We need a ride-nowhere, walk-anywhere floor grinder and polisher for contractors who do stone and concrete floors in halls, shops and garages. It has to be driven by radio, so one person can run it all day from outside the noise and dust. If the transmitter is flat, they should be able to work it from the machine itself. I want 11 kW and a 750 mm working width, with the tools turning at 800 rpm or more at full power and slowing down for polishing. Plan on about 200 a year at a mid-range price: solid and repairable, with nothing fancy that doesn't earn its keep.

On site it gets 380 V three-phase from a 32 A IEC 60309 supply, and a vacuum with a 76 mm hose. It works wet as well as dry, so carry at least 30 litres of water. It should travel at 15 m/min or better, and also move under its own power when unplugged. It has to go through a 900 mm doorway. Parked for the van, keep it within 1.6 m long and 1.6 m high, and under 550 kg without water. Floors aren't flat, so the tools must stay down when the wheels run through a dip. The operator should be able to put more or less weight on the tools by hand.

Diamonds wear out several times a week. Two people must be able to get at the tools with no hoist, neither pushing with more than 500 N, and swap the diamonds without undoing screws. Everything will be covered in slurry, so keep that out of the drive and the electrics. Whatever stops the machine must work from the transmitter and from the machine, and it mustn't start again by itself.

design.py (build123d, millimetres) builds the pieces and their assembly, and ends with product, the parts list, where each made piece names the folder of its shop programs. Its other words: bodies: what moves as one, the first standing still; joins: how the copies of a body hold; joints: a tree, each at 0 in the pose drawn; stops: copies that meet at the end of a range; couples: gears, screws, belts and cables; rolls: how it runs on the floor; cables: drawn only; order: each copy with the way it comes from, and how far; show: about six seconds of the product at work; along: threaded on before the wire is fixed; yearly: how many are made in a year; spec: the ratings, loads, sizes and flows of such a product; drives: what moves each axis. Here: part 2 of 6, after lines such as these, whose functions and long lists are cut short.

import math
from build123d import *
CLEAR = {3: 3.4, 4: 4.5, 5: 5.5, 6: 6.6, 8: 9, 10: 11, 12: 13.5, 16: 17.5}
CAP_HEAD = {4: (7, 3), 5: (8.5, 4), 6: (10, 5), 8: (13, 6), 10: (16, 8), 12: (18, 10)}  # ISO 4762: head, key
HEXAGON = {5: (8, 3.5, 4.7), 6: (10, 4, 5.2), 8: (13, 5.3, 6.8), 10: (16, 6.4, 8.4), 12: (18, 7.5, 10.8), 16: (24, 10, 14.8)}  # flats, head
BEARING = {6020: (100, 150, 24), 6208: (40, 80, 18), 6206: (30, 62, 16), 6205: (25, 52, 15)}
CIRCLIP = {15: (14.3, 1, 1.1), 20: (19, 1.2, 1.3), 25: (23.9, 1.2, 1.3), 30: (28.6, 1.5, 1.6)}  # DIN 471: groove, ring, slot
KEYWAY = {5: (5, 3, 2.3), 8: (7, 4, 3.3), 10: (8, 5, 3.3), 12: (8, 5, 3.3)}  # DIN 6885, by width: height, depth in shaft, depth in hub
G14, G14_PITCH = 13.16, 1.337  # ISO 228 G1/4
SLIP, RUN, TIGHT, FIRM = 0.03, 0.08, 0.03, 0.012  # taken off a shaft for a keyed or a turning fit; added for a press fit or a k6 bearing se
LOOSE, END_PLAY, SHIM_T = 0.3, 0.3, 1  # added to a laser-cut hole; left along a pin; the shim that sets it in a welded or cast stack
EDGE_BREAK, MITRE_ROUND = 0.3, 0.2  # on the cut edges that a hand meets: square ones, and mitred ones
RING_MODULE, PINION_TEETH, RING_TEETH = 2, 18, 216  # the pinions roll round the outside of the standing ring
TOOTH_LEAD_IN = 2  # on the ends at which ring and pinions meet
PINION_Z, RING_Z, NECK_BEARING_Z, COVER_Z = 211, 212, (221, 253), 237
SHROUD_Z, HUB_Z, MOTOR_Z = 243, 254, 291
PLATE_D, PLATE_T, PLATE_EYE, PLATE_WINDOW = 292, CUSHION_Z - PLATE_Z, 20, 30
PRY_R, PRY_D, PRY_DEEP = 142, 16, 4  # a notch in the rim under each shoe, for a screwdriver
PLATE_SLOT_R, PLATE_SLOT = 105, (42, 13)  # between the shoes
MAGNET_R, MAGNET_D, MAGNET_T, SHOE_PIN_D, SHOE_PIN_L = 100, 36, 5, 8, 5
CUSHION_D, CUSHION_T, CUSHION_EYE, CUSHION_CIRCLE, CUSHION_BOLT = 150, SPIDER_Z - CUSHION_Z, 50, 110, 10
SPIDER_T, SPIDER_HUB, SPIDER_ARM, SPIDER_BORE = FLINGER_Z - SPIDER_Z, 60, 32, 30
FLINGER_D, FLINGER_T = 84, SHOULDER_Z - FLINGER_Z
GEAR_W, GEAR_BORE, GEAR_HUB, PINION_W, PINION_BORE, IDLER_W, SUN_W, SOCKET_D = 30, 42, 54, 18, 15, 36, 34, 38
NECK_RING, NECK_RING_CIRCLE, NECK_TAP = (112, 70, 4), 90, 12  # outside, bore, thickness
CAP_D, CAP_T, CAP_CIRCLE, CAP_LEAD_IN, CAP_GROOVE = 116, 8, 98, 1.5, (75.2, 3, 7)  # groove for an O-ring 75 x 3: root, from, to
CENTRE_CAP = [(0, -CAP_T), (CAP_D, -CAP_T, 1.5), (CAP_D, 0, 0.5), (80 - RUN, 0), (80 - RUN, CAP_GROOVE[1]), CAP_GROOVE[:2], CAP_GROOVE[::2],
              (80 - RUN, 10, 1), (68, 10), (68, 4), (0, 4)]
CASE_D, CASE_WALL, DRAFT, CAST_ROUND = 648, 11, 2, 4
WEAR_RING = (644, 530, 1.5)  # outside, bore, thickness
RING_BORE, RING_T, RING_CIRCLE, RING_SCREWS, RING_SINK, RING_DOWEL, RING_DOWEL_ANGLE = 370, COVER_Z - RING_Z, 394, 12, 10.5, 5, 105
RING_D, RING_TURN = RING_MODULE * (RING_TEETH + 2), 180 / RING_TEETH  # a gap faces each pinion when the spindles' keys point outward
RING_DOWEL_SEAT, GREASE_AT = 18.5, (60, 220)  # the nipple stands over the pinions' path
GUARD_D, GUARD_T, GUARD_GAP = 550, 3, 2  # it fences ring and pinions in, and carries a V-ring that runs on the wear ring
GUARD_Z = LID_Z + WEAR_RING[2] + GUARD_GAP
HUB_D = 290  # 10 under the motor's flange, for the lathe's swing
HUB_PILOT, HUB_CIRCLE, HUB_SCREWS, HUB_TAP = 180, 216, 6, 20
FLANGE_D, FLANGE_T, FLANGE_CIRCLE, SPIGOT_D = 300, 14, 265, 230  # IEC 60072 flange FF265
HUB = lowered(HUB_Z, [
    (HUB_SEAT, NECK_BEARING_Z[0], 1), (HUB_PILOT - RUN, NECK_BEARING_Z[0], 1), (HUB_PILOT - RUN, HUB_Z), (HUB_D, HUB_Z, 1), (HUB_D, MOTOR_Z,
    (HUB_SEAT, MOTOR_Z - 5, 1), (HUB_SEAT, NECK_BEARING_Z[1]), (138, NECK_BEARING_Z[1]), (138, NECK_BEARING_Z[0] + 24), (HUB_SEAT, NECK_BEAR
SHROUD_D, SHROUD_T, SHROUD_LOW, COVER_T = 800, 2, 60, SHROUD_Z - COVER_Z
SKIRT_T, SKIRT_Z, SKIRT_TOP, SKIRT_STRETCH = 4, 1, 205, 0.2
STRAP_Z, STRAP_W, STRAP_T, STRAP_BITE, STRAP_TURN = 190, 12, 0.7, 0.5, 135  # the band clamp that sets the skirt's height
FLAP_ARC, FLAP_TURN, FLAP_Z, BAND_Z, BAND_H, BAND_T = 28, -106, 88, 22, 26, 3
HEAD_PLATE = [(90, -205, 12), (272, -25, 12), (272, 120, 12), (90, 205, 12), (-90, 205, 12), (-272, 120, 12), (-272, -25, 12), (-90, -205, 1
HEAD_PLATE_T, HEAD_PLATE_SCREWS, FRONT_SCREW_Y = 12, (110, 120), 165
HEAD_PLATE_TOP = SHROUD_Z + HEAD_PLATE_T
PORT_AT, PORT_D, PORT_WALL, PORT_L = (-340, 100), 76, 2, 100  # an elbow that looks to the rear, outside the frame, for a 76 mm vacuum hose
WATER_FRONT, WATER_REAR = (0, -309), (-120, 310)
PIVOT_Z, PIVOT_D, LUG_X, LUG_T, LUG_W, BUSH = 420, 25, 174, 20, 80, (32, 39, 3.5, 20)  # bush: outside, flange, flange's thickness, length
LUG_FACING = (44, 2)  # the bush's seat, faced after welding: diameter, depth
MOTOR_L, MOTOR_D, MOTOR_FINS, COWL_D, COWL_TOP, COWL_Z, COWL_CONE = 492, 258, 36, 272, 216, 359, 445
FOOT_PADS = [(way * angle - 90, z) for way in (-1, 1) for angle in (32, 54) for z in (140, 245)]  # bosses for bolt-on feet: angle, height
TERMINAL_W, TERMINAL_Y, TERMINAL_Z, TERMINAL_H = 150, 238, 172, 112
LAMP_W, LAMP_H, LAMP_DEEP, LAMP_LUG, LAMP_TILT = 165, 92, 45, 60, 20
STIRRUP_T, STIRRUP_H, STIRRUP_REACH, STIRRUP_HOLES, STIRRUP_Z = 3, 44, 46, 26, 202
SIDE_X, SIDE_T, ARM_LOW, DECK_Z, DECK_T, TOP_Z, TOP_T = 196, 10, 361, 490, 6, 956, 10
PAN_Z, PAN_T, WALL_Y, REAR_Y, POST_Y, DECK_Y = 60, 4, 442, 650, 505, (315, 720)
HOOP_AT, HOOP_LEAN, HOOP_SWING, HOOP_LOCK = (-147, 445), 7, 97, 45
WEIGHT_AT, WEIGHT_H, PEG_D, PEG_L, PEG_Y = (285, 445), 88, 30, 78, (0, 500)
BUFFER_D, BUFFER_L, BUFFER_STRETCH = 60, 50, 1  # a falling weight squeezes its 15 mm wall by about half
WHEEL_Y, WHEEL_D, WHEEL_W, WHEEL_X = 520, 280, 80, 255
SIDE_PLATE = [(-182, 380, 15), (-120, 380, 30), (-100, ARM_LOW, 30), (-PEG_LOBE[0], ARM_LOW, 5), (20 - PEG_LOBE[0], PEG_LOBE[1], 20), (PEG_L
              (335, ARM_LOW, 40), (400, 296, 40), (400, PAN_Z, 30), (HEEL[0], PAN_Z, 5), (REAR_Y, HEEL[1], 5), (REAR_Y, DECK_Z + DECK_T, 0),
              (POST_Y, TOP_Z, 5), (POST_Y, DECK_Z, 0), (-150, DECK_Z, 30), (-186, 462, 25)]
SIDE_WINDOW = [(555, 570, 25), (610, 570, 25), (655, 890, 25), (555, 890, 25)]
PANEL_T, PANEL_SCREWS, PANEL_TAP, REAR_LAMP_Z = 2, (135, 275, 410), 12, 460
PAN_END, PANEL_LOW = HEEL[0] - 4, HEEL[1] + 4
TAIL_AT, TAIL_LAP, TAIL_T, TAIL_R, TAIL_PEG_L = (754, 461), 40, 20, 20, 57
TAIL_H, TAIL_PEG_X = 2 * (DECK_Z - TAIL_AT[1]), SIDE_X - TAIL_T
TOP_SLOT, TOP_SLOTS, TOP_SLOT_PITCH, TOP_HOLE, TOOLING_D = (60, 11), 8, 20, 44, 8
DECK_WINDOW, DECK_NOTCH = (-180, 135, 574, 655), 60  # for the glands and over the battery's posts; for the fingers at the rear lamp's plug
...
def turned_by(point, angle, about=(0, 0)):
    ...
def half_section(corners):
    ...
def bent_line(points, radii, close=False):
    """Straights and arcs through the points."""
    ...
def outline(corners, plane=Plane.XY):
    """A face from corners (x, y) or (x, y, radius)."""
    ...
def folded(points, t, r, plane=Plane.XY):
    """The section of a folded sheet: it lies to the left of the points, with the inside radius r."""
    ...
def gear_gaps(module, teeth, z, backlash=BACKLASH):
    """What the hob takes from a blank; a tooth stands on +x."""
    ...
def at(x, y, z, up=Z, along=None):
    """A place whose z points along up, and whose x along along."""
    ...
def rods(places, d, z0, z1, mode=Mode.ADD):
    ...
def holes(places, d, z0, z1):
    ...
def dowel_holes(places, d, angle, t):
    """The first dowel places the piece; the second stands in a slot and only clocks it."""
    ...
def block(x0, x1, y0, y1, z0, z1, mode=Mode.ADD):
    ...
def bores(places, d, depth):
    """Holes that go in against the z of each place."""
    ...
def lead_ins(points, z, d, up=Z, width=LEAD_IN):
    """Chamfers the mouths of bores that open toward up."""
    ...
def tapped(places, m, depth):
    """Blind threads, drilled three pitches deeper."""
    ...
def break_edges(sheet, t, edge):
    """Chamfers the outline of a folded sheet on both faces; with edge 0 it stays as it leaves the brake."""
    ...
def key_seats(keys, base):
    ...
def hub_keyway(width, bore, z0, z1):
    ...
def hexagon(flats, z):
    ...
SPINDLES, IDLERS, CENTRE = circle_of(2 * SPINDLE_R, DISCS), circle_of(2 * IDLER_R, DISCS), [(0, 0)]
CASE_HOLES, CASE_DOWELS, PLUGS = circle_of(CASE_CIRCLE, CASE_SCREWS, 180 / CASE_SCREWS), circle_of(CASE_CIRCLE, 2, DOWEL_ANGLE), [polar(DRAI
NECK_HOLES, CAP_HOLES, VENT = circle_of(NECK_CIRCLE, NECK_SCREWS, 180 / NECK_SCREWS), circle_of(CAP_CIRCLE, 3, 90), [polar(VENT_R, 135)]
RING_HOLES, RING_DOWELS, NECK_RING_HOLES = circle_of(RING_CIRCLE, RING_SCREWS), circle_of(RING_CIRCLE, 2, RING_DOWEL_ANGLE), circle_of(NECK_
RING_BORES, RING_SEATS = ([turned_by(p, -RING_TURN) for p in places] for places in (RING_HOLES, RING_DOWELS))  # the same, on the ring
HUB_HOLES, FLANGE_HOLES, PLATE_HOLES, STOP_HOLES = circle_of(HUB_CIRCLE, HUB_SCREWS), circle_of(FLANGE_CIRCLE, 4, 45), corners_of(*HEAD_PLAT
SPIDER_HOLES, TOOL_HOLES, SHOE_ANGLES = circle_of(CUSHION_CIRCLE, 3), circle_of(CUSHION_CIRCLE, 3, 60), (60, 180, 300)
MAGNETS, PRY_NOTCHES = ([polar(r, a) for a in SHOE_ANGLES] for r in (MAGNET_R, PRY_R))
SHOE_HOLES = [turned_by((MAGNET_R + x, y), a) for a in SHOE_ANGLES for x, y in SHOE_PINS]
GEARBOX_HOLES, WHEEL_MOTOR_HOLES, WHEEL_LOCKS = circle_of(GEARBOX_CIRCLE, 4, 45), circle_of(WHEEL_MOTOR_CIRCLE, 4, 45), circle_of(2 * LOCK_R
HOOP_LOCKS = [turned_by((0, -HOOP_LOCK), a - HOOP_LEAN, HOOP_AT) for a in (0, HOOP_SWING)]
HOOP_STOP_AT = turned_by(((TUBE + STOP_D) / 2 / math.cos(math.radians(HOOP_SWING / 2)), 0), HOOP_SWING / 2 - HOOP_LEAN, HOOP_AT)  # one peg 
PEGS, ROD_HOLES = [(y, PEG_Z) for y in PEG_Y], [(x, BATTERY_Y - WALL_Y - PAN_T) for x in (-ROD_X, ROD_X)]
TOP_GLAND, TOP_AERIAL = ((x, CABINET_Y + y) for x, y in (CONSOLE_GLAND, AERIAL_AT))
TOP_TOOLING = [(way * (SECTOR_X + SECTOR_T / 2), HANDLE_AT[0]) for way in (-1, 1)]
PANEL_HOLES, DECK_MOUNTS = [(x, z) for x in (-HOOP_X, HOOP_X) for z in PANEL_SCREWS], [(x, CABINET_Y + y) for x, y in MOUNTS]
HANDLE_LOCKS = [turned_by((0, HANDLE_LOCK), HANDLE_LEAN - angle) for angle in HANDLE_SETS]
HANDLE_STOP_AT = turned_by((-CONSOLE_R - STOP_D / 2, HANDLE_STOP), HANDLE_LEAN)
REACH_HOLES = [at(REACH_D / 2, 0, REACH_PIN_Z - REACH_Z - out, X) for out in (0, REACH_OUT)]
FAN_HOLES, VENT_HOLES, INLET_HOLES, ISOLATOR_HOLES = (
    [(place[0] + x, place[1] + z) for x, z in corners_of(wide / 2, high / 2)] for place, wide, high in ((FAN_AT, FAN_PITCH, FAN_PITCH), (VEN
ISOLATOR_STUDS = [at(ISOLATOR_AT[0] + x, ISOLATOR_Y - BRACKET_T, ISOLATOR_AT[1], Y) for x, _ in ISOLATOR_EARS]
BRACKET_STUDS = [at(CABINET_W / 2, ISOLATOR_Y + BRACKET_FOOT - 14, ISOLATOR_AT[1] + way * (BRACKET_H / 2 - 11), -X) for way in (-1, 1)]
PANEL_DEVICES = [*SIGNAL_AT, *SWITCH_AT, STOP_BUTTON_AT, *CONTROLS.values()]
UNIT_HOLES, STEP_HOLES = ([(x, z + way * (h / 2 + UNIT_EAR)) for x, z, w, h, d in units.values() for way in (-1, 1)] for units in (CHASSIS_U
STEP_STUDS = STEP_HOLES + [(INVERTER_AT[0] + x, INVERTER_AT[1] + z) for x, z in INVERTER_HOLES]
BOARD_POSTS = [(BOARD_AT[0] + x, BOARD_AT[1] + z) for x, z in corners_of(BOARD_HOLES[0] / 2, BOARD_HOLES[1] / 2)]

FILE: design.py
def make_wear_ring():
    outside, bore, t = WEAR_RING
    with BuildPart() as ring:
        with BuildSketch():
            Circle(outside / 2)
            Circle(bore / 2, mode=Mode.SUBTRACT)
        extrude(amount=t)
        holes(CASE_HOLES, CLEAR[8], 0, t)
    return ring.part


def make_neck_ring():
    outside, bore, t = NECK_RING
    with BuildPart() as ring:
        with BuildSketch():
            Circle(outside / 2)
            Circle(bore / 2, mode=Mode.SUBTRACT)
        extrude(amount=t)
        holes(NECK_RING_HOLES, CLEAR[5], 0, t)
    return ring.part


def make_centre_cap():
    with BuildPart() as cap:
        revolve(half_section(CENTRE_CAP), Axis.Z)
        holes(CAP_HOLES, CLEAR[6], -CAP_T, 0)
    return cap.part


def make_flinger():
    with BuildPart() as flinger:
        with BuildSketch():
            Circle(FLINGER_D / 2)
            Circle(SPIDER_BORE / 2 + 0.15, mode=Mode.SUBTRACT)
        extrude(amount=FLINGER_T)
    return flinger.part


def make_spider():
    with BuildPart() as spider:
        with BuildSketch() as star:
            Circle(SPIDER_HUB / 2)
            with PolarLocations(CUSHION_CIRCLE / 4, 3):
                SlotCenterToCenter(CUSHION_CIRCLE / 2, SPIDER_ARM)
            fillet([v for v in star.vertices() if abs(math.hypot(v.X, v.Y) - SPIDER_HUB / 2) < 0.01], 10)
        extrude(amount=SPIDER_T)
        holes(CENTRE, SPIDER_BORE, 0, SPIDER_T)
        lead_ins(CENTRE, SPIDER_T, SPIDER_BORE)
        holes(SPIDER_HOLES, 8, 0, SPIDER_T)  # M8
        hub_keyway(8, SPIDER_BORE, 0, SPIDER_T)
    return spider.part


def make_cushion():
    with BuildPart() as cushion:
        with BuildSketch():
            Circle(CUSHION_D / 2)
            Circle(CUSHION_EYE / 2, mode=Mode.SUBTRACT)
        extrude(amount=CUSHION_T)
        holes(SPIDER_HOLES + TOOL_HOLES, CUSHION_BOLT, 0, CUSHION_T)
    return cushion.part


def make_tool_plate():
    with BuildPart() as plate:
        with BuildSketch():
            Circle(PLATE_D / 2)
            with PolarLocations(PLATE_SLOT_R, len(SHOE_ANGLES)):
                SlotOverall(*PLATE_SLOT, mode=Mode.SUBTRACT)
        extrude(amount=PLATE_T)
        holes(CENTRE, PLATE_EYE, 0, PLATE_T)
        holes(SPIDER_HOLES, PLATE_WINDOW, 0, PLATE_T)
        holes(TOOL_HOLES, 8, 0, PLATE_T)  # M8
        holes(SHOE_HOLES, SHOE_PIN_D, 0, PLATE_T)
        holes(MAGNETS, MAGNET_D + 0.4, 0, MAGNET_T)
        holes(MAGNETS, 5, 0, PLATE_T)  # M5
        holes(PRY_NOTCHES, PRY_D, 0, PRY_DEEP)
    return plate.part


# ==== The head's standing parts
def make_ring_gear():
    with BuildPart() as ring:
        revolve(half_section([(RING_BORE, 0), (RING_D, 0, TOOTH_LEAD_IN), (RING_D, RING_T), (RING_BORE, RING_T)]), Axis.Z)
        extrude(gear_gaps(RING_MODULE, RING_TEETH, 0), amount=RING_T, dir=Z, mode=Mode.SUBTRACT)
        holes(RING_BORES, CLEAR[5], 0, RING_T)
        holes(RING_BORES, 10, 0, RING_SINK)
        holes(RING_SEATS, RING_DOWEL - 1, 0, RING_T)  # the step keeps a spring pin out of the gears
        holes(RING_SEATS, RING_DOWEL, RING_T - RING_DOWEL_SEAT, RING_T)
    return ring.part


def make_motor_hub():
    with BuildPart() as hub:
        revolve(half_section(HUB), Axis.Z)
        tapped([at(x, y, 0, -Z) for x, y in HUB_HOLES], 10, HUB_TAP)
        tapped([at(x, y, MOTOR_Z - HUB_Z) for x, y in FLANGE_HOLES], 12, HUB_TAP + 2)
    return hub.part


def make_head_cover():
    with BuildPart() as cover:
        with BuildSketch():
            Circle(SHROUD_D / 2 - SHROUD_T)
        extrude(amount=COVER_T)
        chamfer(cover.edges().group_by(Axis.Z)[-1], EDGE_BREAK)
        holes(CENTRE, HUB_PILOT, 0, COVER_T)
        holes(HUB_HOLES + PLATE_HOLES, CLEAR[10], 0, COVER_T)
        holes(RING_HOLES, 5, 0, COVER_T)  # M5
        holes([GREASE_AT], 6, 0, COVER_T)  # M6
        dowel_holes(RING_DOWELS, RING_DOWEL, RING_DOWEL_ANGLE, COVER_T)
        holes([WATER_FRONT, WATER_REAR], G14, 0, COVER_T)  # G1/4
        holes([PORT_AT], PORT_D + LOOSE, 0, COVER_T)
    return cover.part


def band(inside, t, height, arc=360):
    """A strip rolled about z, from +x on."""
    with BuildPart() as strip:
        revolve(outline([(inside / 2, 0), (inside / 2 + t, 0), (inside / 2 + t, height), (inside / 2, height)], Plane.XZ), Axis.Z, arc)
    return strip.part


def make_shroud_wall():
    with BuildPart() as wall:
        add(band(SHROUD_D - 2 * SHROUD_T, SHROUD_T, SHROUD_Z - SHROUD_LOW))
        chamfer(wall.edges().filter_by(GeomType.CIRCLE), EDGE_BREAK)
    return wall.part


def make_gear_guard():
    return band(GUARD_D - 2 * GUARD_T, GUARD_T, COVER_Z - GUARD_Z)


def make_skirt():
    return band(SHROUD_D - 2 * SKIRT_STRETCH, SKIRT_T, SKIRT_TOP - SKIRT_Z)


def make_skirt_flap():
    return band(SHROUD_D + 2 * (SKIRT_T - SKIRT_STRETCH), SKIRT_T, STRAP_Z - 1 - FLAP_Z, FLAP_ARC)


def make_wear_band():
    return band(SHROUD_D + 2 * (SKIRT_T - SKIRT_STRETCH), BAND_T, BAND_H)


def round_stock(d, length, wall=0):
    with BuildPart() as stock:
        with BuildSketch():
            Circle(d / 2)
            if wall:
                Circle(d / 2 - wall, mode=Mode.SUBTRACT)
        extrude(amount=length)
    return stock.part


def make_dust_port():
    """One half of the elbow; its long side lies on +x."""
    r = PORT_D / 2
    with BuildPart() as port:
        add(round_stock(PORT_D, PORT_L + r, PORT_WALL))
        extrude(outline([(-2 * r, PORT_L - 2 * r), (2 * r, PORT_L + 2 * r), (-2 * r, PORT_L + 2 * r)], Plane.XZ), amount=PORT_D, both=True, mode=Mode.SUBTRACT)
    return port.part


def make_head_plate():
    with BuildPart() as plate:
        extrude(outline(HEAD_PLATE), amount=HEAD_PLATE_T)
        holes(CENTRE, HUB_PILOT + 0.5, 0, HEAD_PLATE_T)
        holes(CENTRE, HUB_D + 4, HUB_Z - SHROUD_Z, HEAD_PLATE_T)  # the hub's seat, faced after welding
        holes(HUB_HOLES, CLEAR[10] + 1, 0, HEAD_PLATE_T)
        holes(PLATE_HOLES, 10, 0, HEAD_PLATE_T)  # M10
        holes(STOP_HOLES, 16, 0, HEAD_PLATE_T)  # M16
    return plate.part


def make_head_lug():
    foot, seat = HEAD_PLATE_TOP - PIVOT_Z, LUG_T - LUG_FACING[1]
    with BuildPart() as lug:
        extrude(outline([(-LUG_W / 2, foot), (LUG_W / 2, foot), (LUG_W / 2, LUG_W / 2, LUG_W / 2), (-LUG_W / 2, LUG_W / 2, LUG_W / 2)]), amount=LUG_T)
        holes(CENTRE, BUSH[0], 0, LUG_T)
        holes(CENTRE, LUG_FACING[0], seat, LUG_T)
        lead_ins(CENTRE, seat, BUSH[0])
    return lug.part


def make_lamp_stirrup():
    half, tip = LAMP_LUG / 2 + STIRRUP_T, STIRRUP_REACH + 14
    with BuildPart() as stirrup:
        extrude(folded([(-half, tip), (-half, 0), (half, 0), (half, tip)], STIRRUP_T, STIRRUP_T), amount=STIRRUP_H / 2, both=True)
        fillet(stirrup.edges().filter_by(Axis.X).group_by(Axis.Y)[-1], 12)
        bores([at(half, STIRRUP_REACH, 0, X)], CLEAR[8], 2 * half)
        bores([at(0, STIRRUP_T, way * STIRRUP_HOLES / 2, Y) for way in (-1, 1)], CLEAR[6], STIRRUP_T)
    return stirrup.part


# ==== The frame
def make_side_plate():
    """Drawn in the frame's y and z."""
    with BuildPart() as side:
        extrude(outline(SIDE_PLATE), amount=SIDE_T)
        extrude(outline(SIDE_WINDOW), amount=SIDE_T, mode=Mode.SUBTRACT)
        holes([(0, PIVOT_Z)], PIVOT_D, 0, SIDE_T)
        holes([HOOP_AT], HINGE_D + LOOSE, 0, SIDE_T)
        holes(HOOP_LOCKS, LOCK_HOLE, 0, SIDE_T)
        holes([HOOP_STOP_AT], STOP_D + LOOSE, 0, SIDE_T)
        holes(PEGS, PEG_D + LOOSE, 0, SIDE_T)
        holes([WEIGHT_AT], WEIGHT_BORE, 0, SIDE_T)
        holes([(WHEEL_Y, WHEEL_D / 2)], PILOT_D + LOOSE, 0, SIDE_T)
        holes([(WHEEL_Y + y, WHEEL_D / 2 + z) for y, z in GEARBOX_HOLES], CLEAR[8] + 1, 0, SIDE_T)
        tapped([at(REAR_Y, z, SIDE_T / 2, X) for z in PANEL_SCREWS], 5, PANEL_TAP)
    return side.part


def make_frame_pan(edge=EDGE_BREAK):
    """Front wall and floor of the drive bay, from their outside corner"""
    with BuildPart() as pan:
        extrude(folded([(0, DECK_Z - PAN_Z), (0, 0), (PAN_END - WALL_Y, 0)], PAN_T, PAN_T + 1, Plane.YZ), amount=SIDE_X, both=True)
        break_edges(pan, PAN_T, edge)
        bores([at(x, PAN_T, z - PAN_Z, Y) for x, z in WALL_HOLES], GROMMET_D, PAN_T)
        holes([(x, 30) for x in (-150, 150)], 12, 0, PAN_T)  # drains
    return pan.part


def make_battery_shelf():
    """A tray; the origin lies on its floor, at the wall"""
    half = SHELF_W / 2
    with BuildPart() as shelf:
        extrude(folded([(-half, SHELF_H), (-half, -SHELF_T), (half, -SHELF_T), (half, SHELF_H)], SHELF_T, SHELF_T, Plane.XZ), amount=SHELF_END - WALL_Y - PAN_T, dir=Y)
        holes(ROD_HOLES, CLEAR[6], -SHELF_T, 0)
    return shelf.part


def make_battery_bar():
    with BuildPart() as bar:
        with BuildSketch():
            RectangleRounded(2 * ROD_X + 20, BAR_W, 5)
        extrude(amount=BAR_T)
        holes([(-ROD_X, 0), (ROD_X, 0)], CLEAR[6] + 0.4, 0, BAR_T)
    return bar.part


def make_battery_pad():
    with BuildPart() as pad:
        with BuildSketch():
            RectangleRounded(*BATTERY_PAD[:2], 4)
        extrude(amount=BATTERY_PAD[2])
    return pad.part


def make_deck():
    """Drawn in the frame's x and y"""
    half = [(TANK_W / 2, DECK_Y[0], 8), (TANK_W / 2, POST_Y, 2), (SIDE_X, POST_Y), (SIDE_X, REAR_Y), (170, DECK_Y[1], 15)]
    x0, x1, y0, y1 = DECK_WINDOW
    with BuildPart() as deck:
        extrude(outline(half + [(-x, *rest) for x, *rest in reversed(half)]), amount=DECK_T)
        extrude(outline([(x0, y0, 12), (x1, y0, 12), (x1, y1, 12), (x0, y1, 12)]), amount=DECK_T, mode=Mode.SUBTRACT)
        with BuildSketch():
            with Locations((LAMP_SOCKET[0], DECK_Y[1])):
                RectangleRounded(DECK_NOTCH, 2 * (DECK_Y[1] - CABINET_Y - LAMP_SOCKET[1]) + 40, 12)
        extrude(amount=DECK_T, mode=Mode.SUBTRACT)
        holes([(x, TANK_Y + y) for x, y in TANK_STUDS], 10.5, 0, DECK_T)
        holes(DECK_MOUNTS, CLEAR[8], 0, DECK_T)
        holes([(OUTLET_AT[0], TANK_Y + OUTLET_AT[1])], 36, 0, DECK_T)
    return deck.part


def make_top_plate():
    """Drawn in the frame's x and y"""
    half = [(SIDE_X, POST_Y), (SIDE_X, 705), (SECTOR_X + 30, TOP_Y, 15)]
    with BuildPart() as top:
        extrude(outline(half + [(-x, *rest) for x, *rest in reversed(half)]), amount=TOP_T)
        holes([TOP_GLAND], TOP_HOLE, 0, TOP_T)
        holes([TOP_AERIAL], AERIAL_STUD[0], 0, TOP_T)  # M12 x 1
        holes(TOP_TOOLING, TOOLING_D, 0, TOP_T)  # for clamping; the handle's sectors cover them
        with BuildSketch():
            with Locations((INVERTER_AT[0], CABINET_Y + STEP_Y / 2 + 2)):
                with GridLocations(TOP_SLOT_PITCH, 0, TOP_SLOTS, 1):
                    SlotOverall(*TOP_SLOT, rotation=90)  # the heat sink's air leaves here
        extrude(amount=TOP_T, mode=Mode.SUBTRACT)
    return top.part


def make_rear_panel():
    """Drawn in the frame's x and z"""
    edge, horn_x, horn_z = SIDE_X + SIDE_T + 3, SIDE_X - TAIL_T - 3, TAIL_AT[1] - TAIL_H / 2 - 3
    half = [(edge, PANEL_LOW, 5), (edge, horn_z, 5), (horn_x, horn_z, 2), (horn_x, DECK_Z - 2, 5)]
    with BuildPart() as panel:
        with BuildSketch():
            add(outline(half + [(-x, *rest) for x, *rest in reversed(half)]))
            with Locations((0, 240)):
                with GridLocations(110, 24, 3, 8):
                    SlotOverall(80, 8, mode=Mode.SUBTRACT)
        extrude(amount=PANEL_T)
        holes(PANEL_HOLES, CLEAR[5] + 0.5, 0, PANEL_T)
        holes([(0, REAR_LAMP_Z + way * STIRRUP_HOLES / 2) for way in (-1, 1)], 6, 0, PANEL_T)  # self-clinching studs M6, flush inside
    return panel.part

def make_tail_horn():
    """Drawn in the frame's y and z. It is welded into the corner of side plate and deck, and its nose stays well inside the buffer"""
    front, tip, low = REAR_Y - TAIL_LAP, TAIL_AT[0] + TAIL_R * math.sqrt(2), DECK_Z - TAIL_H
    shoulder = tip - TAIL_H / 2
    with BuildPart() as horn:
        extrude(outline([(front, low), (shoulder, low, TAIL_R), (tip, TAIL_AT[1], TAIL_R), (shoulder, DECK_Z, TAIL_R), (front, DECK_Z)]), amount=TAIL_T)
    return horn.part


def make_tail_peg():
    return round_stock(PEG_D, TAIL_PEG_L)


def make_peg_buffer():
    with BuildPart() as buffer:
        revolve(half_section([(PEG_D - BUFFER_STRETCH, 0), (BUFFER_D, 0), (BUFFER_D, BUFFER_L), (PEG_D - BUFFER_STRETCH, BUFFER_L)]), Axis.Z)
    return buffer.part


def make_handle_sector():
    """About the handle's hinge"""
    foot, rim = TOP_Z - HANDLE_AT[1], HANDLE_LOCK + 20
    with BuildPart() as sector:
        with BuildSketch():
            Circle(rim)
            add(outline([(-rim - 1, foot), (TOP_Y - HANDLE_AT[0] - 4, foot), (rim + 1, -20), (rim + 1, rim + 1), (-rim - 1, rim + 1)]), mode=Mode.INTERSECT)
        extrude(amount=SECTOR_T)
        holes(CENTRE, HANDLE_AXLE_D + LOOSE, 0, SECTOR_T)
        holes(HANDLE_LOCKS, LOCK_HOLE, 0, SECTOR_T)
        holes([HANDLE_STOP_AT], STOP_D + LOOSE, 0, SECTOR_T)
    return sector.part


def make_handle_stop():
    return round_stock(STOP_D, 2 * (SECTOR_X + SECTOR_T) - 4)


def make_hoop_stop():
    return round_stock(STOP_D, HOOP_STOP_L)


def make_weight_peg():
    return round_stock(PEG_D, PEG_L)


def make_weight_pin():
    with BuildPart() as pin:
        revolve(half_section(WEIGHT_PIN), Axis.Z)
    return pin.part


def make_pivot_pin():
    with BuildPart() as pin:
        revolve(half_section(PIVOT_PIN), Axis.Z)
    return pin.part


def make_pole_socket():
    d, wall, length = SOCKET_TUBE
    with BuildPart() as socket:
        add(round_stock(d, length, wall))
        bores([at(0, 0, length)], *SOCKET_SEAT)
    return socket.part


def make_pole_collar():
    with BuildPart() as collar:
        revolve(half_section(POLE_COLLAR), Axis.Z)
        bores([at(SOCKET_TUBE[0] / 2, 0, 25, X)], 5, SOCKET_TUBE[0] / 2)  # M5
    return collar.part


def bent_stock(points, bend, d, wall=0):
    path = bent_line(points, [0] + [bend] * (len(points) - 2) + [0])
    with BuildPart() as stock:
        with BuildSketch(Plane(points[0], z_dir=Vector(points[1]) - Vector(points[0]))):
            Circle(d / 2)
            if wall:
                Circle(d / 2 - wall, mode=Mode.SUBTRACT)
        sweep(path=path)
    return stock.part


def make_cable_pole():
    return bent_stock(POLE, POLE_BEND, POLE_D)


def make_weight(stock=0):
    """About its pivot, the nose toward -x; it serves on both sides. With stock it is the raw casting."""
    r, middle, length, height, depth = WEIGHT_H / 2, *WEIGHT_POCKET
    with BuildPart() as weight:
        extrude(outline([(r, -r, r), (r, r, r), (WEIGHT_NOSE - WEIGHT_L, r), (-WEIGHT_L, r - WEIGHT_NOSE), (-WEIGHT_L, WEIGHT_NOSE - r), (WEIGHT_NOSE - WEIGHT_L, -r)]), amount=WEIGHT_W, taper=1.2)
        chamfer(weight.faces().sort_by(Axis.Z)[-1].edges(), 5)
        with BuildSketch(Plane.XY.offset(WEIGHT_W)):
            with Locations((middle, 0)):
                SlotOverall(length, height)
        extrude(amount=-depth, taper=8, mode=Mode.SUBTRACT)
        fillet(weight.edges().filter_by_position(Axis.Z, WEIGHT_W - depth - 0.1, WEIGHT_W - depth + 0.1), CAST_ROUND)
        if stock:
            extrude(weight.faces().sort_by(Axis.Z)[0], amount=stock)
        else:
            holes(CENTRE, WEIGHT_BORE, 0, WEIGHT_W)
            bores([at(KNOB_Y, 0, WEIGHT_W)], *KNOB_RECESS)
            tapped([at(KNOB_Y, 0, KNOB_Z)], 8, WEIGHT_TAP)
            seats = [at(EYE_Y, way * EYE_SEAT, WEIGHT_W / 2, Y * way) for way in (-1, 1)]
            bores([seat * Pos(0, 0, 3) for seat in seats], 28, 3)
            tapped(seats, 10, WEIGHT_TAP)
    return weight.part


# ==== The wheel drives
def make_bearing_housing():
    with BuildPart() as housing:
        revolve(half_section(BEARING_HOUSING), Axis.Z)
        holes(GEARBOX_HOLES, CLEAR[8], 0, HOUSING_FLANGE)
    return housing.part


def make_wheel_axle():
    with BuildPart() as axle:
        revolve(half_section(WHEEL_AXLE), Axis.Z)
        key_seats(AXLE_KEYS, AXLE_IN)
        tapped([at(0, 0, WHEEL_AXLE[-1][1])], 10, AXLE_TAP)
    return axle.part


def make_drive_disc():
    with BuildPart() as disc:
        revolve(half_section(DRIVE_DISC), Axis.Z)
        holes(WHEEL_LOCKS, 12, 0, DISC_T)  # M12
        hub_keyway(8, AXLE_D, 0, DISC_L)
    return disc.part


def make_axle_washer():
    d, t = AXLE_WASHER
    return round_stock(d, t, (d - CLEAR[10]) / 2)


# ==== The transport hoop
def square_tube(size, wall, length):
    with BuildPart() as tube:
        with BuildSketch():
            RectangleRounded(size, size, wall + 1)
            RectangleRounded(size - 2 * wall, size - 2 * wall, 1, mode=Mode.SUBTRACT)
        extrude(amount=length)
    return tube.part


def make_hoop_leg():
    return square_tube(TUBE, TUBE_WALL, HOOP_TOP - TUBE - CHEEK_TOP - LEG_CAP_T)


def make_hoop_bar():
    """Along z; both ends slope back toward +x, which is its top."""
    length = 2 * HOOP_X + TUBE
    with BuildPart() as bar:
        add(square_tube(TUBE, TUBE_WALL, length))
        extrude(outline([(-TUBE / 2, 0), (TUBE / 2, TUBE), (TUBE / 2, length - TUBE), (-TUBE / 2, length)], Plane.XZ), amount=TUBE, both=True, mode=Mode.INTERSECT)
        ends = bar.faces().sort_by(Axis.Z)
        fillet(ends[0].outer_wire().edges() + ends[-1].outer_wire().edges(), MITRE_ROUND)
    return bar.part


def flat_plate(corners, t):
    with BuildPart() as plate:
        extrude(outline(corners), amount=t)
    return plate.part


def make_corner_cap():
    return flat_plate([(x, y, 3) for x, y in corners_of(TUBE * 0.65, TUBE / 2 - 1)], TUBE_WALL)


def make_leg_cap():
    with BuildPart() as cap:
        extrude(outline([(x, y, 3) for x, y in corners_of(TUBE / 2 + 3, TUBE / 2 + 3)]), amount=LEG_CAP_T)
        holes(CENTRE, 8, 0, LEG_CAP_T)  # vents the tube
    return cap.part


def make_hoop_gusset():
    return flat_plate([(0, 0), (GUSSET, 0), (GUSSET, 4), (4, GUSSET), (0, GUSSET)], STAND_T)


def make_clevis_cheek():
    with BuildPart() as cheek:
        extrude(outline([(-TUBE / 2, -CHEEK_TAIL, 14), (TUBE / 2, -CHEEK_TAIL, 14), (TUBE / 2, CHEEK_TOP), (-TUBE / 2, CHEEK_TOP)]), amount=CHEEK_T)
        holes(CENTRE, HINGE_D + LOOSE, 0, CHEEK_T)
        holes([(0, -HOOP_LOCK)], LOCK_D + LOOSE, 0, CHEEK_T)
    return cheek.part


def make_jack_stand():
    high = SLEEVE_Z - HOOP_TOP
    return flat_plate([(-STAND_W / 2, 0), (STAND_W / 2, 0), (STAND_W / 2, 5), (SLEEVE / 2 - 4, high), (4 - SLEEVE / 2, high), (-STAND_W / 2, 5)], STAND_T)


def make_jack_sleeve():
    with BuildPart() as sleeve:
        add(square_tube(SLEEVE, SLEEVE_WALL, SLEEVE_Y[1] - SLEEVE_Y[0]))
        bores([at(SLEEVE / 2, 0, CLAMP_Y - SLEEVE_Y[0], X)], CLEAR[12], SLEEVE_WALL)
    return sleeve.part


def make_clamp_screw():
    return bent_stock(CLAMP_SCREW, CLAMP_BEND, 12)


# ==== The tipping lever
def make_lever_pad():
    with BuildPart() as pad:
        Box(*LEVER_PAD, align=LOW)
    return pad.part


def make_lever_ear():
    """About the lever's hinge, in the frame's y and z; the lever's cap meets one of its two shoulders at each end of the swing."""
    front, middle, half = LEVER_PAD_AT[0] - LEVER_AT[0] - 6, LEVER_PAD_AT[1] - LEVER_AT[1], LEVER_PAD[1] / 2 + 6
    low, high = ([turned_by((r, way * LEVER_CAP / 2), angle) for r in (LEVER_ROOT, LEVER_CAP)] for way, angle in ((-1, LEVER_STOWED), (1, LEVER_SLOT[1])))
    with BuildPart() as ear:
        with BuildSketch():
            Circle(EAR_R)
            add(outline([(front, middle - half, 6), *low, *high[::-1], (-LEVER_CAP, high[0][1], 30), (front, middle + half, 6)]))
            with BuildLine(mode=Mode.PRIVATE) as track:
                CenterArc((0, 0), LEVER_LOCK, LEVER_SLOT[0], LEVER_SLOT[1] - LEVER_SLOT[0])
            SlotArc(track.wire(), LOCK_HOLE, mode=Mode.SUBTRACT)
        extrude(amount=EAR_T)
        holes(CENTRE, HINGE_D + LOOSE, 0, EAR_T)
        holes([polar(LEVER_LOCK, LEVER_STOWED)], LOCK_HOLE, 0, EAR_T)
    return ear.part


def make_lever_cheek():
    half = LEVER_TUBE / 2
    with BuildPart() as cheek:
        extrude(outline([(-half, -half, 20), (half, -half, 20), (half, LEVER_NECK), (-half, LEVER_NECK)]), amount=CHEEK_T)
        holes(CENTRE, HINGE_D + LOOSE, 0, CHEEK_T)
        holes([(0, LEVER_LOCK)], LOCK_D + LOOSE, 0, CHEEK_T)
    return cheek.part


def make_lever_cap():
    with BuildPart() as cap:
        extrude(outline([(x, y, 3) for x, y in corners_of(LEVER_CAP / 2, LEVER_CAP / 2)]), amount=LEVER_CAP_T)
        holes(CENTRE, LEVER_CAP_T, 0, LEVER_CAP_T)  # vents the tube
    return cap.part


def make_lever_tube():
    with BuildPart() as tube:
        add(square_tube(LEVER_TUBE, LEVER_WALL, LEVER_MOUTH - LEVER_ROOT))
        chamfer(tube.faces().sort_by(Axis.Z)[-1].edges(), EDGE_BREAK)
        bores([at(LEVER_TUBE / 2, 0, REACH_PIN_Z - LEVER_ROOT, X)], LOCK_D + LOOSE, LEVER_TUBE)
    return tube.part


def make_lever_extension():
    with BuildPart() as extension:
        add(round_stock(REACH_D, REACH_L, REACH_WALL))
        bores(REACH_HOLES, LOCK_D + LOOSE, REACH_D)
    return extension.part


# ==== The handle
def make_console_cheek():
    with BuildPart() as cheek:
        with BuildSketch():
            with Locations((0, CONSOLE_L / 2)):
                SlotCenterToCenter(CONSOLE_L, 2 * CONSOLE_R, rotation=90)
        extrude(amount=CONSOLE_T)
        holes(CENTRE, HANDLE_AXLE_D + LOOSE, 0, CONSOLE_T)
        holes([(0, HANDLE_LOCK)], LOCK_D + LOOSE, 0, CONSOLE_T)
        holes([(0, CONSOLE_L)], BAR_D + LOOSE, 0, CONSOLE_T)
    return cheek.part


def console_skin(half, edge):
    """The front of the console, rolled over to the middle of its top."""
    with BuildPart() as skin:
        extrude(folded([(0, CONSOLE_L + CONSOLE_R), (-CONSOLE_R, CONSOLE_L + CONSOLE_R), (-CONSOLE_R, SKIN_Z)], SKIN_T, CONSOLE_R - SKIN_T, Plane.YZ), amount=half, both=True)
        break_edges(skin, SKIN_T, edge)
    return skin.part


def make_console_back(edge=EDGE_BREAK):
    with BuildPart() as back:
        add(console_skin(CONSOLE_W / 2 - CONSOLE_T, edge))
        bores([at(-BACK_STOP_AT[0], -CONSOLE_R, BACK_STOP_AT[1], -Y)], PANEL_HOLE, SKIN_T)
    return back.part


def make_console_front(edge=EDGE_BREAK):
    with BuildPart() as front:
        add(console_skin(CONSOLE_W / 2 - CONSOLE_T - 0.5, edge))
        bores([at(x, -CONSOLE_R, z, -Y) for x, z in PANEL_DEVICES], PANEL_HOLE, SKIN_T)
        bores([at(x, -CONSOLE_R, z, -Y) for x in SKIN_SCREWS for z in RAIL_Z], CLEAR[5] + 0.5, SKIN_T)
    return front.part


def make_console_rail():
    with BuildPart() as rail:
        with BuildSketch():
            Rectangle(CONSOLE_W - 2 * CONSOLE_T, RAIL_H)
        extrude(amount=RAIL_T)
        holes([(x, 0) for x in SKIN_SCREWS], 5, 0, RAIL_T)  # M5
    return rail.part


def make_handlebar():
    return bent_stock(HANDLEBAR, BAR_BEND, BAR_D, BAR_WALL)


def make_handle_axle():
    with BuildPart() as axle:
        revolve(half_section(HANDLE_AXLE), Axis.Z)
    return axle.part


# ==== Tank and cabinet, each from the middle of its lower front edge
def make_tank_shell(edge=EDGE_BREAK):
    with BuildPart() as shell:
        extrude(folded([(-TANK_W / 2, TANK_DEEP), (-TANK_W / 2, 0), (TANK_W / 2, 0), (TANK_W / 2, TANK_DEEP)], TANK_T, TANK_ROUND), amount=TANK_H)
        break_edges(shell, TANK_T, edge)
    return shell.part


def make_tank_back():
    with BuildPart() as back:
        extrude(folded([(TANK_T, 0), (TANK_DEEP, 0), (TANK_DEEP, TANK_H), (TANK_T, TANK_H)], TANK_T, 2, Plane.YZ), amount=TANK_W / 2 - TANK_T, both=True)
        fillet(back.edges().filter_by(Axis.Z).group_by(Axis.Y)[0], TANK_ROUND)
        holes([FILLER_AT], FILLER[0] - 2 * FILLER[1], TANK_H - TANK_T, TANK_H)
        holes([OUTLET_AT], 18, 0, TANK_T)
    return back.part


def make_filler_neck():
    return round_stock(FILLER[0], FILLER[2], FILLER[1])


def make_tank_outlet():
    with BuildPart() as outlet:
        revolve(half_section(OUTLET), Axis.Z)
    return outlet.part


def make_cabinet_shell():
    half, lip = CABINET_W / 2, CABINET_W / 2 - CABINET_LIP
    plan = [(-lip, CABINET_DEEP), (-half, CABINET_DEEP), (-half, 0), (STEP_X, 0), (STEP_X, STEP_Y), (half, STEP_Y), (half, CABINET_DEEP), (lip, CABINET_DEEP)]
    with BuildPart() as shell:
        extrude(folded(plan, CABINET_T, CABINET_T, Plane.XY.offset(CABINET_T)), amount=CABINET_H - 2 * CABINET_T)
        bores([at(x, CABINET_DEEP, z, Y) for x, z in DOOR_SCREWS], 6.4, CABINET_T)  # self-clinching nuts M5
        bores([at(x, STEP_FACE, z, Y) for x, z in STEP_STUDS] + [stud * Pos(0, 0, CABINET_T) for stud in BRACKET_STUDS], 5, CABINET_T)  # self-clinching studs M5
        with BuildSketch(Plane.XZ.offset(-STEP_FACE)):
            with Locations(INVERTER_AT):
                RectangleRounded(HEAT_SINK[0] + 4, HEAT_SINK[1] + 4, 3)
        extrude(amount=CABINET_T, mode=Mode.SUBTRACT)
    return shell.part


def cabinet_end(side):
    """Floor or roof: it covers the shell's whole end and is seam welded all round; its lip turns outward for the door's gasket."""
    half, lip = CABINET_W / 2, CABINET_DEEP - CABINET_T
    with BuildPart() as end:
        extrude(folded([(0, 0), (lip, 0), (lip, -DOOR_LAP)], CABINET_T, CABINET_T, Plane.YZ), amount=half, both=True)
        block(side * STEP_X, side * half, 0, STEP_Y, 0, CABINET_T, Mode.SUBTRACT)
        fillet(end.edges().filter_by(Axis.Z).filter_by_position(Axis.Y, 0, STEP_Y), CABINET_T)
    return end.part


def make_cabinet_floor():
    with BuildPart() as floor:
        add(cabinet_end(1))
        holes(MOUNTS, CLEAR[8], 0, CABINET_T)
        holes(LARGE_GLANDS.values(), 20.3, 0, CABINET_T)  # glands M20
        holes(SMALL_GLANDS.values(), 12.3, 0, CABINET_T)  # glands M12
        holes([LAMP_SOCKET], 16.3, 0, CABINET_T)  # socket with an M16 thread
        holes([(MOTOR_GLAND, GLAND_Y)], 25.3, 0, CABINET_T)  # gland M25
    return floor.part


def make_cabinet_roof():
    with BuildPart() as roof:
        add(cabinet_end(-1))
        holes([(-CONSOLE_GLAND[0], CONSOLE_GLAND[1])], 20.3, 0, CABINET_T)  # gland M20
        holes([(-COAX_AT[0], COAX_AT[1])], COAX_HOLE, 0, CABINET_T)
    return roof.part


def make_door_gasket():
    with BuildPart() as gasket:
        extrude(outline([(x, y + CABINET_H / 2, 2) for x, y in corners_of(CABINET_W / 2, CABINET_H / 2 + DOOR_LAP)]), amount=GASKET_T)
        extrude(outline([(x, y + CABINET_H / 2, 5) for x, y in corners_of(CABINET_W / 2 - CABINET_LIP, CABINET_H / 2)]), amount=GASKET_T, mode=Mode.SUBTRACT)
        holes(DOOR_SCREWS, DOOR_SPACER[1], 0, GASKET_T)
    return gasket.part


def make_cabinet_door(edge=EDGE_BREAK):
    """On its hinge side it reaches over the barrels."""
    low, high = -DOOR_LAP - 2 * DOOR_T, CABINET_H + DOOR_LAP + 2 * DOOR_T
    with BuildPart() as door:
        extrude(folded([(low, DOOR_FLANGE), (low, 0), (high, 0), (high, DOOR_FLANGE)], DOOR_T, DOOR_T, Plane.YZ.offset(-CABINET_W / 2)), amount=CABINET_W + 0.75 * BARREL_D, dir=X)
        break_edges(door, DOOR_T, edge)
        holes([FAN_AT, VENT_AT], FAN_BORE, 0, DOOR_T)
        holes(DOOR_SCREWS, CLEAR[5] + 0.5, 0, DOOR_T)
        holes(FAN_HOLES + VENT_HOLES + INLET_HOLES + ISOLATOR_HOLES, CLEAR[4], 0, DOOR_T)
        holes([INLET_AT], 56, 0, DOOR_T)  # IEC 60309 inlet, 32 A
        holes([ISOLATOR_AT], PANEL_HOLE, 0, DOOR_T)
    return door.part


def make_isolator_bracket():
    """Drawn in the cabinet's place: it stands off the side wall, in front of the inverter."""
    wall, back = CABINET_W / 2 - CABINET_T, ISOLATOR_Y - BRACKET_T
    plan = [(ISOLATOR_AT[0] - ISOLATOR_W / 2 - 2.5 * UNIT_EAR, back), (wall, back), (wall, ISOLATOR_Y + BRACKET_FOOT)]
    with BuildPart() as bracket:
        extrude(folded(plan, BRACKET_T, BRACKET_T, Plane.XY.offset(ISOLATOR_AT[1])), amount=BRACKET_H / 2, both=True)
        bores([stud * Pos(0, 0, BRACKET_T) for stud in ISOLATOR_STUDS], 5, BRACKET_T)  # self-clinching studs M5
        bores([stud * Pos(0, 0, CABINET_T + BRACKET_T) for stud in BRACKET_STUDS], CLEAR[5] + 1, BRACKET_T)
    return bracket.part


def make_chassis_plate():
    with BuildPart() as plate:
        extrude(outline([(CHASSIS_X[i], CHASSIS_Z[j], 5) for i, j in ((0, 0), (1, 0), (1, 1), (0, 1))]), amount=CHASSIS_T)
        holes(CHASSIS_STUDS, 8, 0, CHASSIS_T)
        holes(UNIT_HOLES, 5, 0, CHASSIS_T)  # M5
        holes(BOARD_POSTS, 3, 0, CHASSIS_T)  # M3
    return plate.part


def make_control_board():
    with BuildPart() as board:
        with BuildSketch():
            Rectangle(BOARD_W, BOARD_H)
        extrude(amount=BOARD_T)
        holes(corners_of(BOARD_HOLES[0] / 2, BOARD_HOLES[1] / 2), 3.2, 0, BOARD_T)
    return board.part


# ==== Standard parts, to their sizes
def revolved(corners):
    with BuildPart() as part:
        revolve(half_section(corners), Axis.Z)
    return part.part


def make_cap_screw(m, length):
    head, key = CAP_HEAD[m]
    with BuildPart() as screw:
        revolve(half_section([(0, -length), (m, -length, 0.5), (m, 0), (head, 0), (head, m, 0.5), (0, m)]), Axis.Z)
        extrude(hexagon(key, m), amount=-0.55 * m, mode=Mode.SUBTRACT)
    return screw.part


def make_button_screw(m, length):
    with BuildPart() as screw:
        revolve(half_section([(0, -length), (m, -length, 0.4), (m, 0), (1.8 * m, 0), (1.8 * m, 0.1 * m), (1.4 * m, 0.4 * m), (0.8 * m, 0.55 * m), (0, 0.55 * m)]), Axis.Z)
        extrude(hexagon(0.6 * m, 0.55 * m), amount=-0.35 * m, mode=Mode.SUBTRACT)
    return screw.part


def make_countersunk_screw(m, length):
    with BuildPart() as screw:
        revolve(half_section([(0, -length), (m, -length, 0.5), (m, -0.62 * m), (2.24 * m, 0), (0, 0)]), Axis.Z)
        extrude(hexagon(0.6 * m, 0), amount=-0.44 * m, mode=Mode.SUBTRACT)
    return screw.part


def make_hex_bolt(m, length):
    with BuildPart() as bolt:
        revolve(half_section([(0, -length), (m, -length, 0.6), (m, 0), (0, 0)]), Axis.Z)
        extrude(hexagon(HEXAGON[m][0], 0), amount=HEXAGON[m][1])
    return bolt.part


def make_nut(m, insert=False):
    flats, _, height = HEXAGON[m]
    with BuildPart() as nut:
        extrude(hexagon(flats, 0), amount=height)
        if insert:
            rods(CENTRE, 0.9 * flats, height, height + 0.3 * m)
        holes(CENTRE, m, 0, 2 * height)
    return nut.part


def make_flange_nut(m, flange):
    """DIN 6923; without the teeth under its flange"""
    with BuildPart() as nut:
        revolve(half_section([(m, 0), (flange, 0), (flange, 0.2 * m), (HEXAGON[m][0] - 1, 0.4 * m), (m, 0.4 * m)]), Axis.Z)
        extrude(hexagon(HEXAGON[m][0], 0), amount=m)
        holes(CENTRE, m, 0, m)
    return nut.part


def make_panel_nut(m, flats, height):
    with BuildPart() as nut:
        extrude(hexagon(flats, 0), amount=height)
        holes(CENTRE, m, 0, height)
    return nut.part


def make_washer(bore, outside, t):
    return revolved([(bore, 0), (outside, 0), (outside, t), (bore, t)])


def make_dowel(d, length):
    return revolved([(0, 0), (d, 0, 0.8), (d, length, 0.8), (0, length)])


SPRING_PIN_D = 5  # nominal diameter: that of the drilled hole
SPRING_PIN_L = 24  # length
SPRING_PIN_WALL = 1  # wall thickness
SPRING_PIN_CHAMFER = 1  # length of the tapered ends
SPRING_PIN_SLOT = 0.6  # slot width, fitted


def make_spring_pin_pin():
    with BuildPart() as pin:
        with Locations((0, 0, -SPRING_PIN_L / 2)):
            Cylinder(SPRING_PIN_D / 2, SPRING_PIN_L)
            chamfer(pin.edges().filter_by(GeomType.CIRCLE), SPRING_PIN_CHAMFER, 0.5 * SPRING_PIN_WALL)
            Cylinder(SPRING_PIN_D / 2 - SPRING_PIN_WALL, SPRING_PIN_L, mode=Mode.SUBTRACT)
        with Locations((0, -SPRING_PIN_D / 2, -SPRING_PIN_L / 2)):
            Box(SPRING_PIN_SLOT, SPRING_PIN_D, SPRING_PIN_L, mode=Mode.SUBTRACT)
    return pin.part


GREASE_NIPPLE_D = 6  # thread, major diameter
GREASE_NIPPLE_DEEP = 5.5  # length of the thread
GREASE_NIPPLE_AF = 7  # hexagon, across flats
GREASE_NIPPLE_BODY = 3  # height of the hexagon
GREASE_NIPPLE_ANGLE = 0  # the head's lean from the thread's axis
GREASE_NIPPLE_Z = 3  # height at which the head's axis leaves the thread's
GREASE_NIPPLE_OUT = 0  # along the head's axis to its foot
GREASE_NIPPLE_HEAD = 6.5  # diameter of the head's bead, which the coupler grips


def make_grease_nipple_nipple():
    lean = math.radians(GREASE_NIPPLE_ANGLE)
    along = (math.sin(lean), 0, math.cos(lean))
    with BuildPart() as nipple:
        Cylinder(GREASE_NIPPLE_D / 2, GREASE_NIPPLE_DEEP, align=(Align.CENTER, Align.CENTER, Align.MAX))
        chamfer(nipple.edges().group_by(Axis.Z)[0], 0.6)
        with BuildSketch():
            RegularPolygon(GREASE_NIPPLE_AF / 2, 6, major_radius=False, rotation=30)  # a flat faces +x
        extrude(amount=GREASE_NIPPLE_BODY)
        with BuildSketch(Plane(origin=(0, 0, GREASE_NIPPLE_Z), x_dir=(along[2], 0, -along[0]), z_dir=(0, -1, 0))):  # half the head
            f = GREASE_NIPPLE_OUT
            Polygon((0, 0), (3, 0), (3, f), (2.45, f + 1.4), (2.45, f + 2.8), (GREASE_NIPPLE_HEAD / 2, f + 3.8), (GREASE_NIPPLE_HEAD / 2, f + 4.9), (1.6, f + 7.5), (0, f + 7.5), align=None)
        revolve(axis=Axis((0, 0, GREASE_NIPPLE_Z), along))
        with Locations(Plane(origin=(0, 0, GREASE_NIPPLE_Z), x_dir=(along[2], 0, -along[0]), z_dir=along).offset(GREASE_NIPPLE_OUT + 7.5)):
            Cylinder(1, 1, mode=Mode.SUBTRACT)
            with Locations((0, 0, -0.9)):
                Sphere(0.9)  # the ball that closes it
        with Locations((0, 0, -GREASE_NIPPLE_DEEP)):
            Cylinder(1.25, GREASE_NIPPLE_DEEP + GREASE_NIPPLE_Z, align=(Align.CENTER, Align.CENTER, Align.MIN), mode=Mode.SUBTRACT)
    return nipple.part


def make_skirt_clamp():
    """It is drawn into the skirt by what it squeezes; its worm's housing lies on +x."""
    inside = SHROUD_D + 2 * (SKIRT_T - SKIRT_STRETCH - STRAP_BITE)
    with BuildPart() as clamp:
        add(band(inside, STRAP_T, STRAP_W))
        block(inside / 2 + 0.3, inside / 2 + 11, -11, 11, 0, STRAP_W)
        extrude(hexagon(7, 0).moved(at(inside / 2 + 6.5, 11, STRAP_W / 2, Y)), amount=7)
    return clamp.part


def make_threaded_rod(m, length):
    return revolved([(0, -length), (m, -length, 0.5), (m, 0), (0, 0)])


def make_weld_stud(m, length):
    return revolved([(0, 0), (m + 1.5, 0), (m + 1.5, 1), (m, 1), (m, length, 0.5), (0, length)])


def make_clinch_stud(m, length):
    return revolved([(0, 0), (m, 0), (m, length, 0.6), (0, length)])


def make_shoulder_screw(d, length, m, thread, head, height):
    with BuildPart() as screw:
        revolve(half_section([(0, -thread), (m, -thread, 0.9), (m, 0), (d - SLIP, 0), (d - SLIP, length), (head, length), (head, length + height, 0.7), (0, length + height)]), Axis.Z)
        extrude(hexagon(d / 2, length + height), amount=-0.6 * height, mode=Mode.SUBTRACT)
    return screw.part


def make_key(width, length):
    with BuildPart() as key:
        with BuildSketch():
            SlotOverall(length, width)
        extrude(amount=KEYWAY[width][0])
    return key.part


def make_circlip(shaft):
    root, t, _ = CIRCLIP[shaft]
    wide = 1.4 + 0.07 * shaft
    with BuildPart() as ring:
        with BuildSketch():
            with Locations((0, 0.2 * wide)):
                Circle(root / 2 + 0.8 * wide)
            with Locations((0, -root / 2 - 0.4 * wide)):
                Rectangle(3.4 * wide, 1.6 * wide)  # lugs
            Circle(root / 2, mode=Mode.SUBTRACT)
            Rectangle(wide, shaft, align=(Align.CENTER, Align.MAX), mode=Mode.SUBTRACT)
        extrude(amount=t)
    return ring.part


def raceway(size, gap=0):
    """The inner ring's outside, with the groove that the balls run in; drawn with straight flanks"""
    bore, outside, width = BEARING[size]
    land, half = bore + 0.3 * (outside - bore) + gap, 0.1 * (outside - bore)
    return [(land, width / 2 - half), (land - half, width / 2), (land, width / 2 + half)]


def make_inner_ring(size):
    (bore, _, width), race = BEARING[size], raceway(size)
    return revolved([(bore, 0, 0.5), (race[0][0], 0), *race, (race[0][0], width), (bore, width, 0.5)])


def make_outer_ring(size):
    """With the balls and shields, which lie back from the faces."""
    (bore, outside, width), race = BEARING[size], raceway(size, 0.1)
    near, far = race[0][0], outside - 0.3 * (outside - bore)
    return revolved([(near, 0.6), (far, 0.6), (far, 0), (outside, 0, 0.5), (outside, width, 0.5), (far, width), (far, width - 0.6), (near, width - 0.6), *race[::-1]])


def make_shaft_seal(shaft, outside, width):
    """The air side lies on z = 0."""
    return revolved([(shaft + 1, 0), (outside, 0, 0.5), (outside, width), (outside - 4, width), (outside - 4, 2), (shaft + 6, 2), (shaft + 6, width - 1), (shaft + 2, width - 1), (shaft, width - 2.5), (shaft + 2, 2.5)])


def make_v_ring():
    """Stretched on the guard, whose edge lies on z = 0; its lip is drawn into the wear ring by what it presses."""
    seat, lip = GUARD_D - 0.4, -GUARD_GAP - 0.3
    return revolved([(seat, 0.5), (seat + 6, 0), (seat + 12, lip), (seat + 14, lip + 0.8), (seat + 8, 1.2), (seat + 13, 2.5), (seat + 13, 6), (seat, 6)])


def make_o_ring(bore, cord):
    with BuildPart() as ring:
        Torus((bore + cord) / 2, cord / 2)
    return ring.part


def make_oil_plug():
    with BuildPart() as plug:
        revolve(half_section([(0, -12), (16, -12, 1), (16, 0), (22, 0), (22, 5, 0.5), (0, 5)]), Axis.Z)
        extrude(hexagon(8, 5), amount=-7.5, mode=Mode.SUBTRACT)
    return plug.part


def make_grommet(hole, bore, panel, lip):
    with BuildPart() as grommet:
        with Locations((0, 0, 1), (0, 0, -panel - 1)):
            Cylinder(hole / 2 + lip, 2)
        fillet(grommet.edges(), 0.8)
        rods(CENTRE, hole, -panel, 0)
        holes(CENTRE, bore, -panel - 2, 2)
        fillet([e for e in grommet.edges().filter_by(GeomType.CIRCLE) if abs(e.radius - bore / 2) < 0.01], 0.4)
    return grommet.part

def make_pivot_bush():
    outside, flange, t, length = BUSH
    return revolved([(PIVOT_D, t - length, 0.6), (outside, t - length, 0.6), (outside, 0), (flange, 0), (flange, t, 0.6), (PIVOT_D, t, 0.6)])


def make_gland(m, bore):
    with BuildPart() as gland:
        revolve(half_section([(0, -8), (m, -8, 0.7), (m, 0), (m + 3, 0), (m + 3, 26, 3), (0, 26)]), Axis.Z)
        for z in (0, 10):
            extrude(hexagon(m + 4, z), amount=7)
        holes(CENTRE, bore, -8, 26)
    return gland.part


def make_lock_pin(grip):
    """Without its sprung ball"""
    tip = -grip - 12.5
    with BuildPart() as pin:
        revolve(half_section([(0, tip), (LOCK_D - 0.05, tip, 1.8), (LOCK_D - 0.05, 0), (17, 0), (17, 3), (LOCK_D, 3), (LOCK_D, 14, 1), (0, 14)]), Axis.Z)
        with Locations(at(0, 0, 25, Y)):
            Torus(15, 1.2)  # pull ring
    return pin.part


def make_ferrule():
    """The tube's end lies on z = 0."""
    d, deep, sole = FERRULE
    return revolved([(0, 0), (REACH_D - BUFFER_STRETCH, 0), (REACH_D - BUFFER_STRETCH, -deep), (d, -deep), (d, sole, 3), (0, sole)])


def make_eye_bolt():
    with BuildPart() as eye:
        revolve(half_section([(0, -17), (10, -17, 0.8), (10, 0), (25, 0), (25, 5), (16, 10), (0, 10)]), Axis.Z)
        with Locations(at(0, 0, 25, Y)):
            Torus(17.5, 5)
    return eye.part


def make_ball_knob():
    with BuildPart() as knob:
        with Locations((0, 0, 13)):
            Sphere(16)
        block(-16, 16, -16, 16, -4, 0, Mode.SUBTRACT)
        holes(CENTRE, 8, 0, 15)
    return knob.part


# ==== Bought units
def make_motor_housing():
    """The flange's face lies on z = 0, the terminal box looks to the front."""
    with BuildPart() as housing:
        revolve(half_section([(0, -4), (SPIGOT_D - SLIP, -4, 1), (SPIGOT_D - SLIP, 0), (FLANGE_D, 0, 1), (FLANGE_D, FLANGE_T, 2), (222, FLANGE_T), (222, 66), (246, 72), (246, 100), (226, 100),
                              (226, COWL_Z + 6), (COWL_D - 12, COWL_Z + 6), (COWL_D - 12, COWL_Z + 30), (0, COWL_Z + 30)]), Axis.Z)
        with BuildSketch(Plane.XY.offset(100)):
            with PolarLocations(MOTOR_D / 2 - 9, MOTOR_FINS, 180 / MOTOR_FINS):
                Rectangle(18, 4.5)
        extrude(amount=COWL_Z - 94)
        rods(circle_of(MOTOR_D - 20, 4, 0), 24, 72, 128)  # lugs of the end shield
        rods(circle_of(COWL_D - 14, 4, 45), 10, COWL_Z + 8, COWL_Z + 28)  # the cowl's seats
        pads = [at(*polar(MOTOR_D / 2 + 2, angle), z, (*polar(1, angle), 0), Z) for angle, z in FOOT_PADS]
        with Locations(*pads):
            Cylinder(12, 22, align=HIGH)
        bores(pads, 10, 14)
        with BuildSketch(Plane.XZ.offset(100)):
            with Locations((0, TERMINAL_Z)):
                RectangleRounded(TERMINAL_W - 6, TERMINAL_H - 6, 10)
        extrude(amount=TERMINAL_Y - 122)
        with BuildSketch(Plane.XZ.offset(TERMINAL_Y - 22)):
            with Locations((0, TERMINAL_Z)):
                RectangleRounded(TERMINAL_W, TERMINAL_H, 12)  # its lid
        extrude(amount=22)
        with Locations(*[at(x, -TERMINAL_Y, TERMINAL_Z + z, -Y) for x, z in corners_of(TERMINAL_W / 2 - 11, TERMINAL_H / 2 - 11)]):
            Cylinder(5, 3, align=LOW)  # the lid's screws
        with Locations(at(TERMINAL_W / 2 - 3, -185, TERMINAL_Z - 22, X)):
            Cylinder(15, 24, align=LOW)  # gland M25
        block(-34, 34, -MOTOR_D / 2 - 1, -100, 296, 326)  # pad for the rating plate
        tapped([at(0, -TERMINAL_Y, STIRRUP_Z + way * STIRRUP_HOLES / 2, -Y) for way in (-1, 1)], 6, 12)
        holes(FLANGE_HOLES, 14.5, 0, FLANGE_T)
        holes(CENTRE, SOCKET_D + 0.2, -4, COWL_Z + 30)
        holes(CENTRE, 131, 70, 330)
    return housing.part


def make_rating_plate():
    return flat_plate([(x, y, 2) for x, y in corners_of(33, 13)], 1)


def make_motor_cowl():
    with BuildPart() as cowl:
        revolve(outline([(COWL_D / 2, COWL_Z), (COWL_D / 2, COWL_CONE - 12, 70), (COWL_TOP / 2, MOTOR_L, 8), (COWL_TOP / 2 - 10, MOTOR_L), (COWL_TOP / 2 - 10, MOTOR_L - 2), (COWL_TOP / 2 - 1.2, MOTOR_L - 2, 6),
                         (COWL_D / 2 - 2, COWL_CONE - 12.5, 68), (COWL_D / 2 - 2, COWL_Z)], Plane.XZ), Axis.Z)
        with Locations(*[at(*polar(COWL_D / 2 - 1, a), COWL_Z + 18, (*polar(1, a), 0), Z) for a in (45, 135, 225, 315)]):
            Cylinder(5, 5, align=LOW)  # screw heads
    return cowl.part


def make_motor_grille():
    with BuildPart() as grille:
        with BuildSketch(Plane.XY.offset(MOTOR_L - 2)):
            Circle(COWL_TOP / 2 - 10)
            with Locations(*[(13 * i, 13 * j) for i in range(-7, 8) for j in range(-7, 8) if math.hypot(i, j) < 6.8]):
                Rectangle(9, 9, mode=Mode.SUBTRACT)
        extrude(amount=2)
    return grille.part
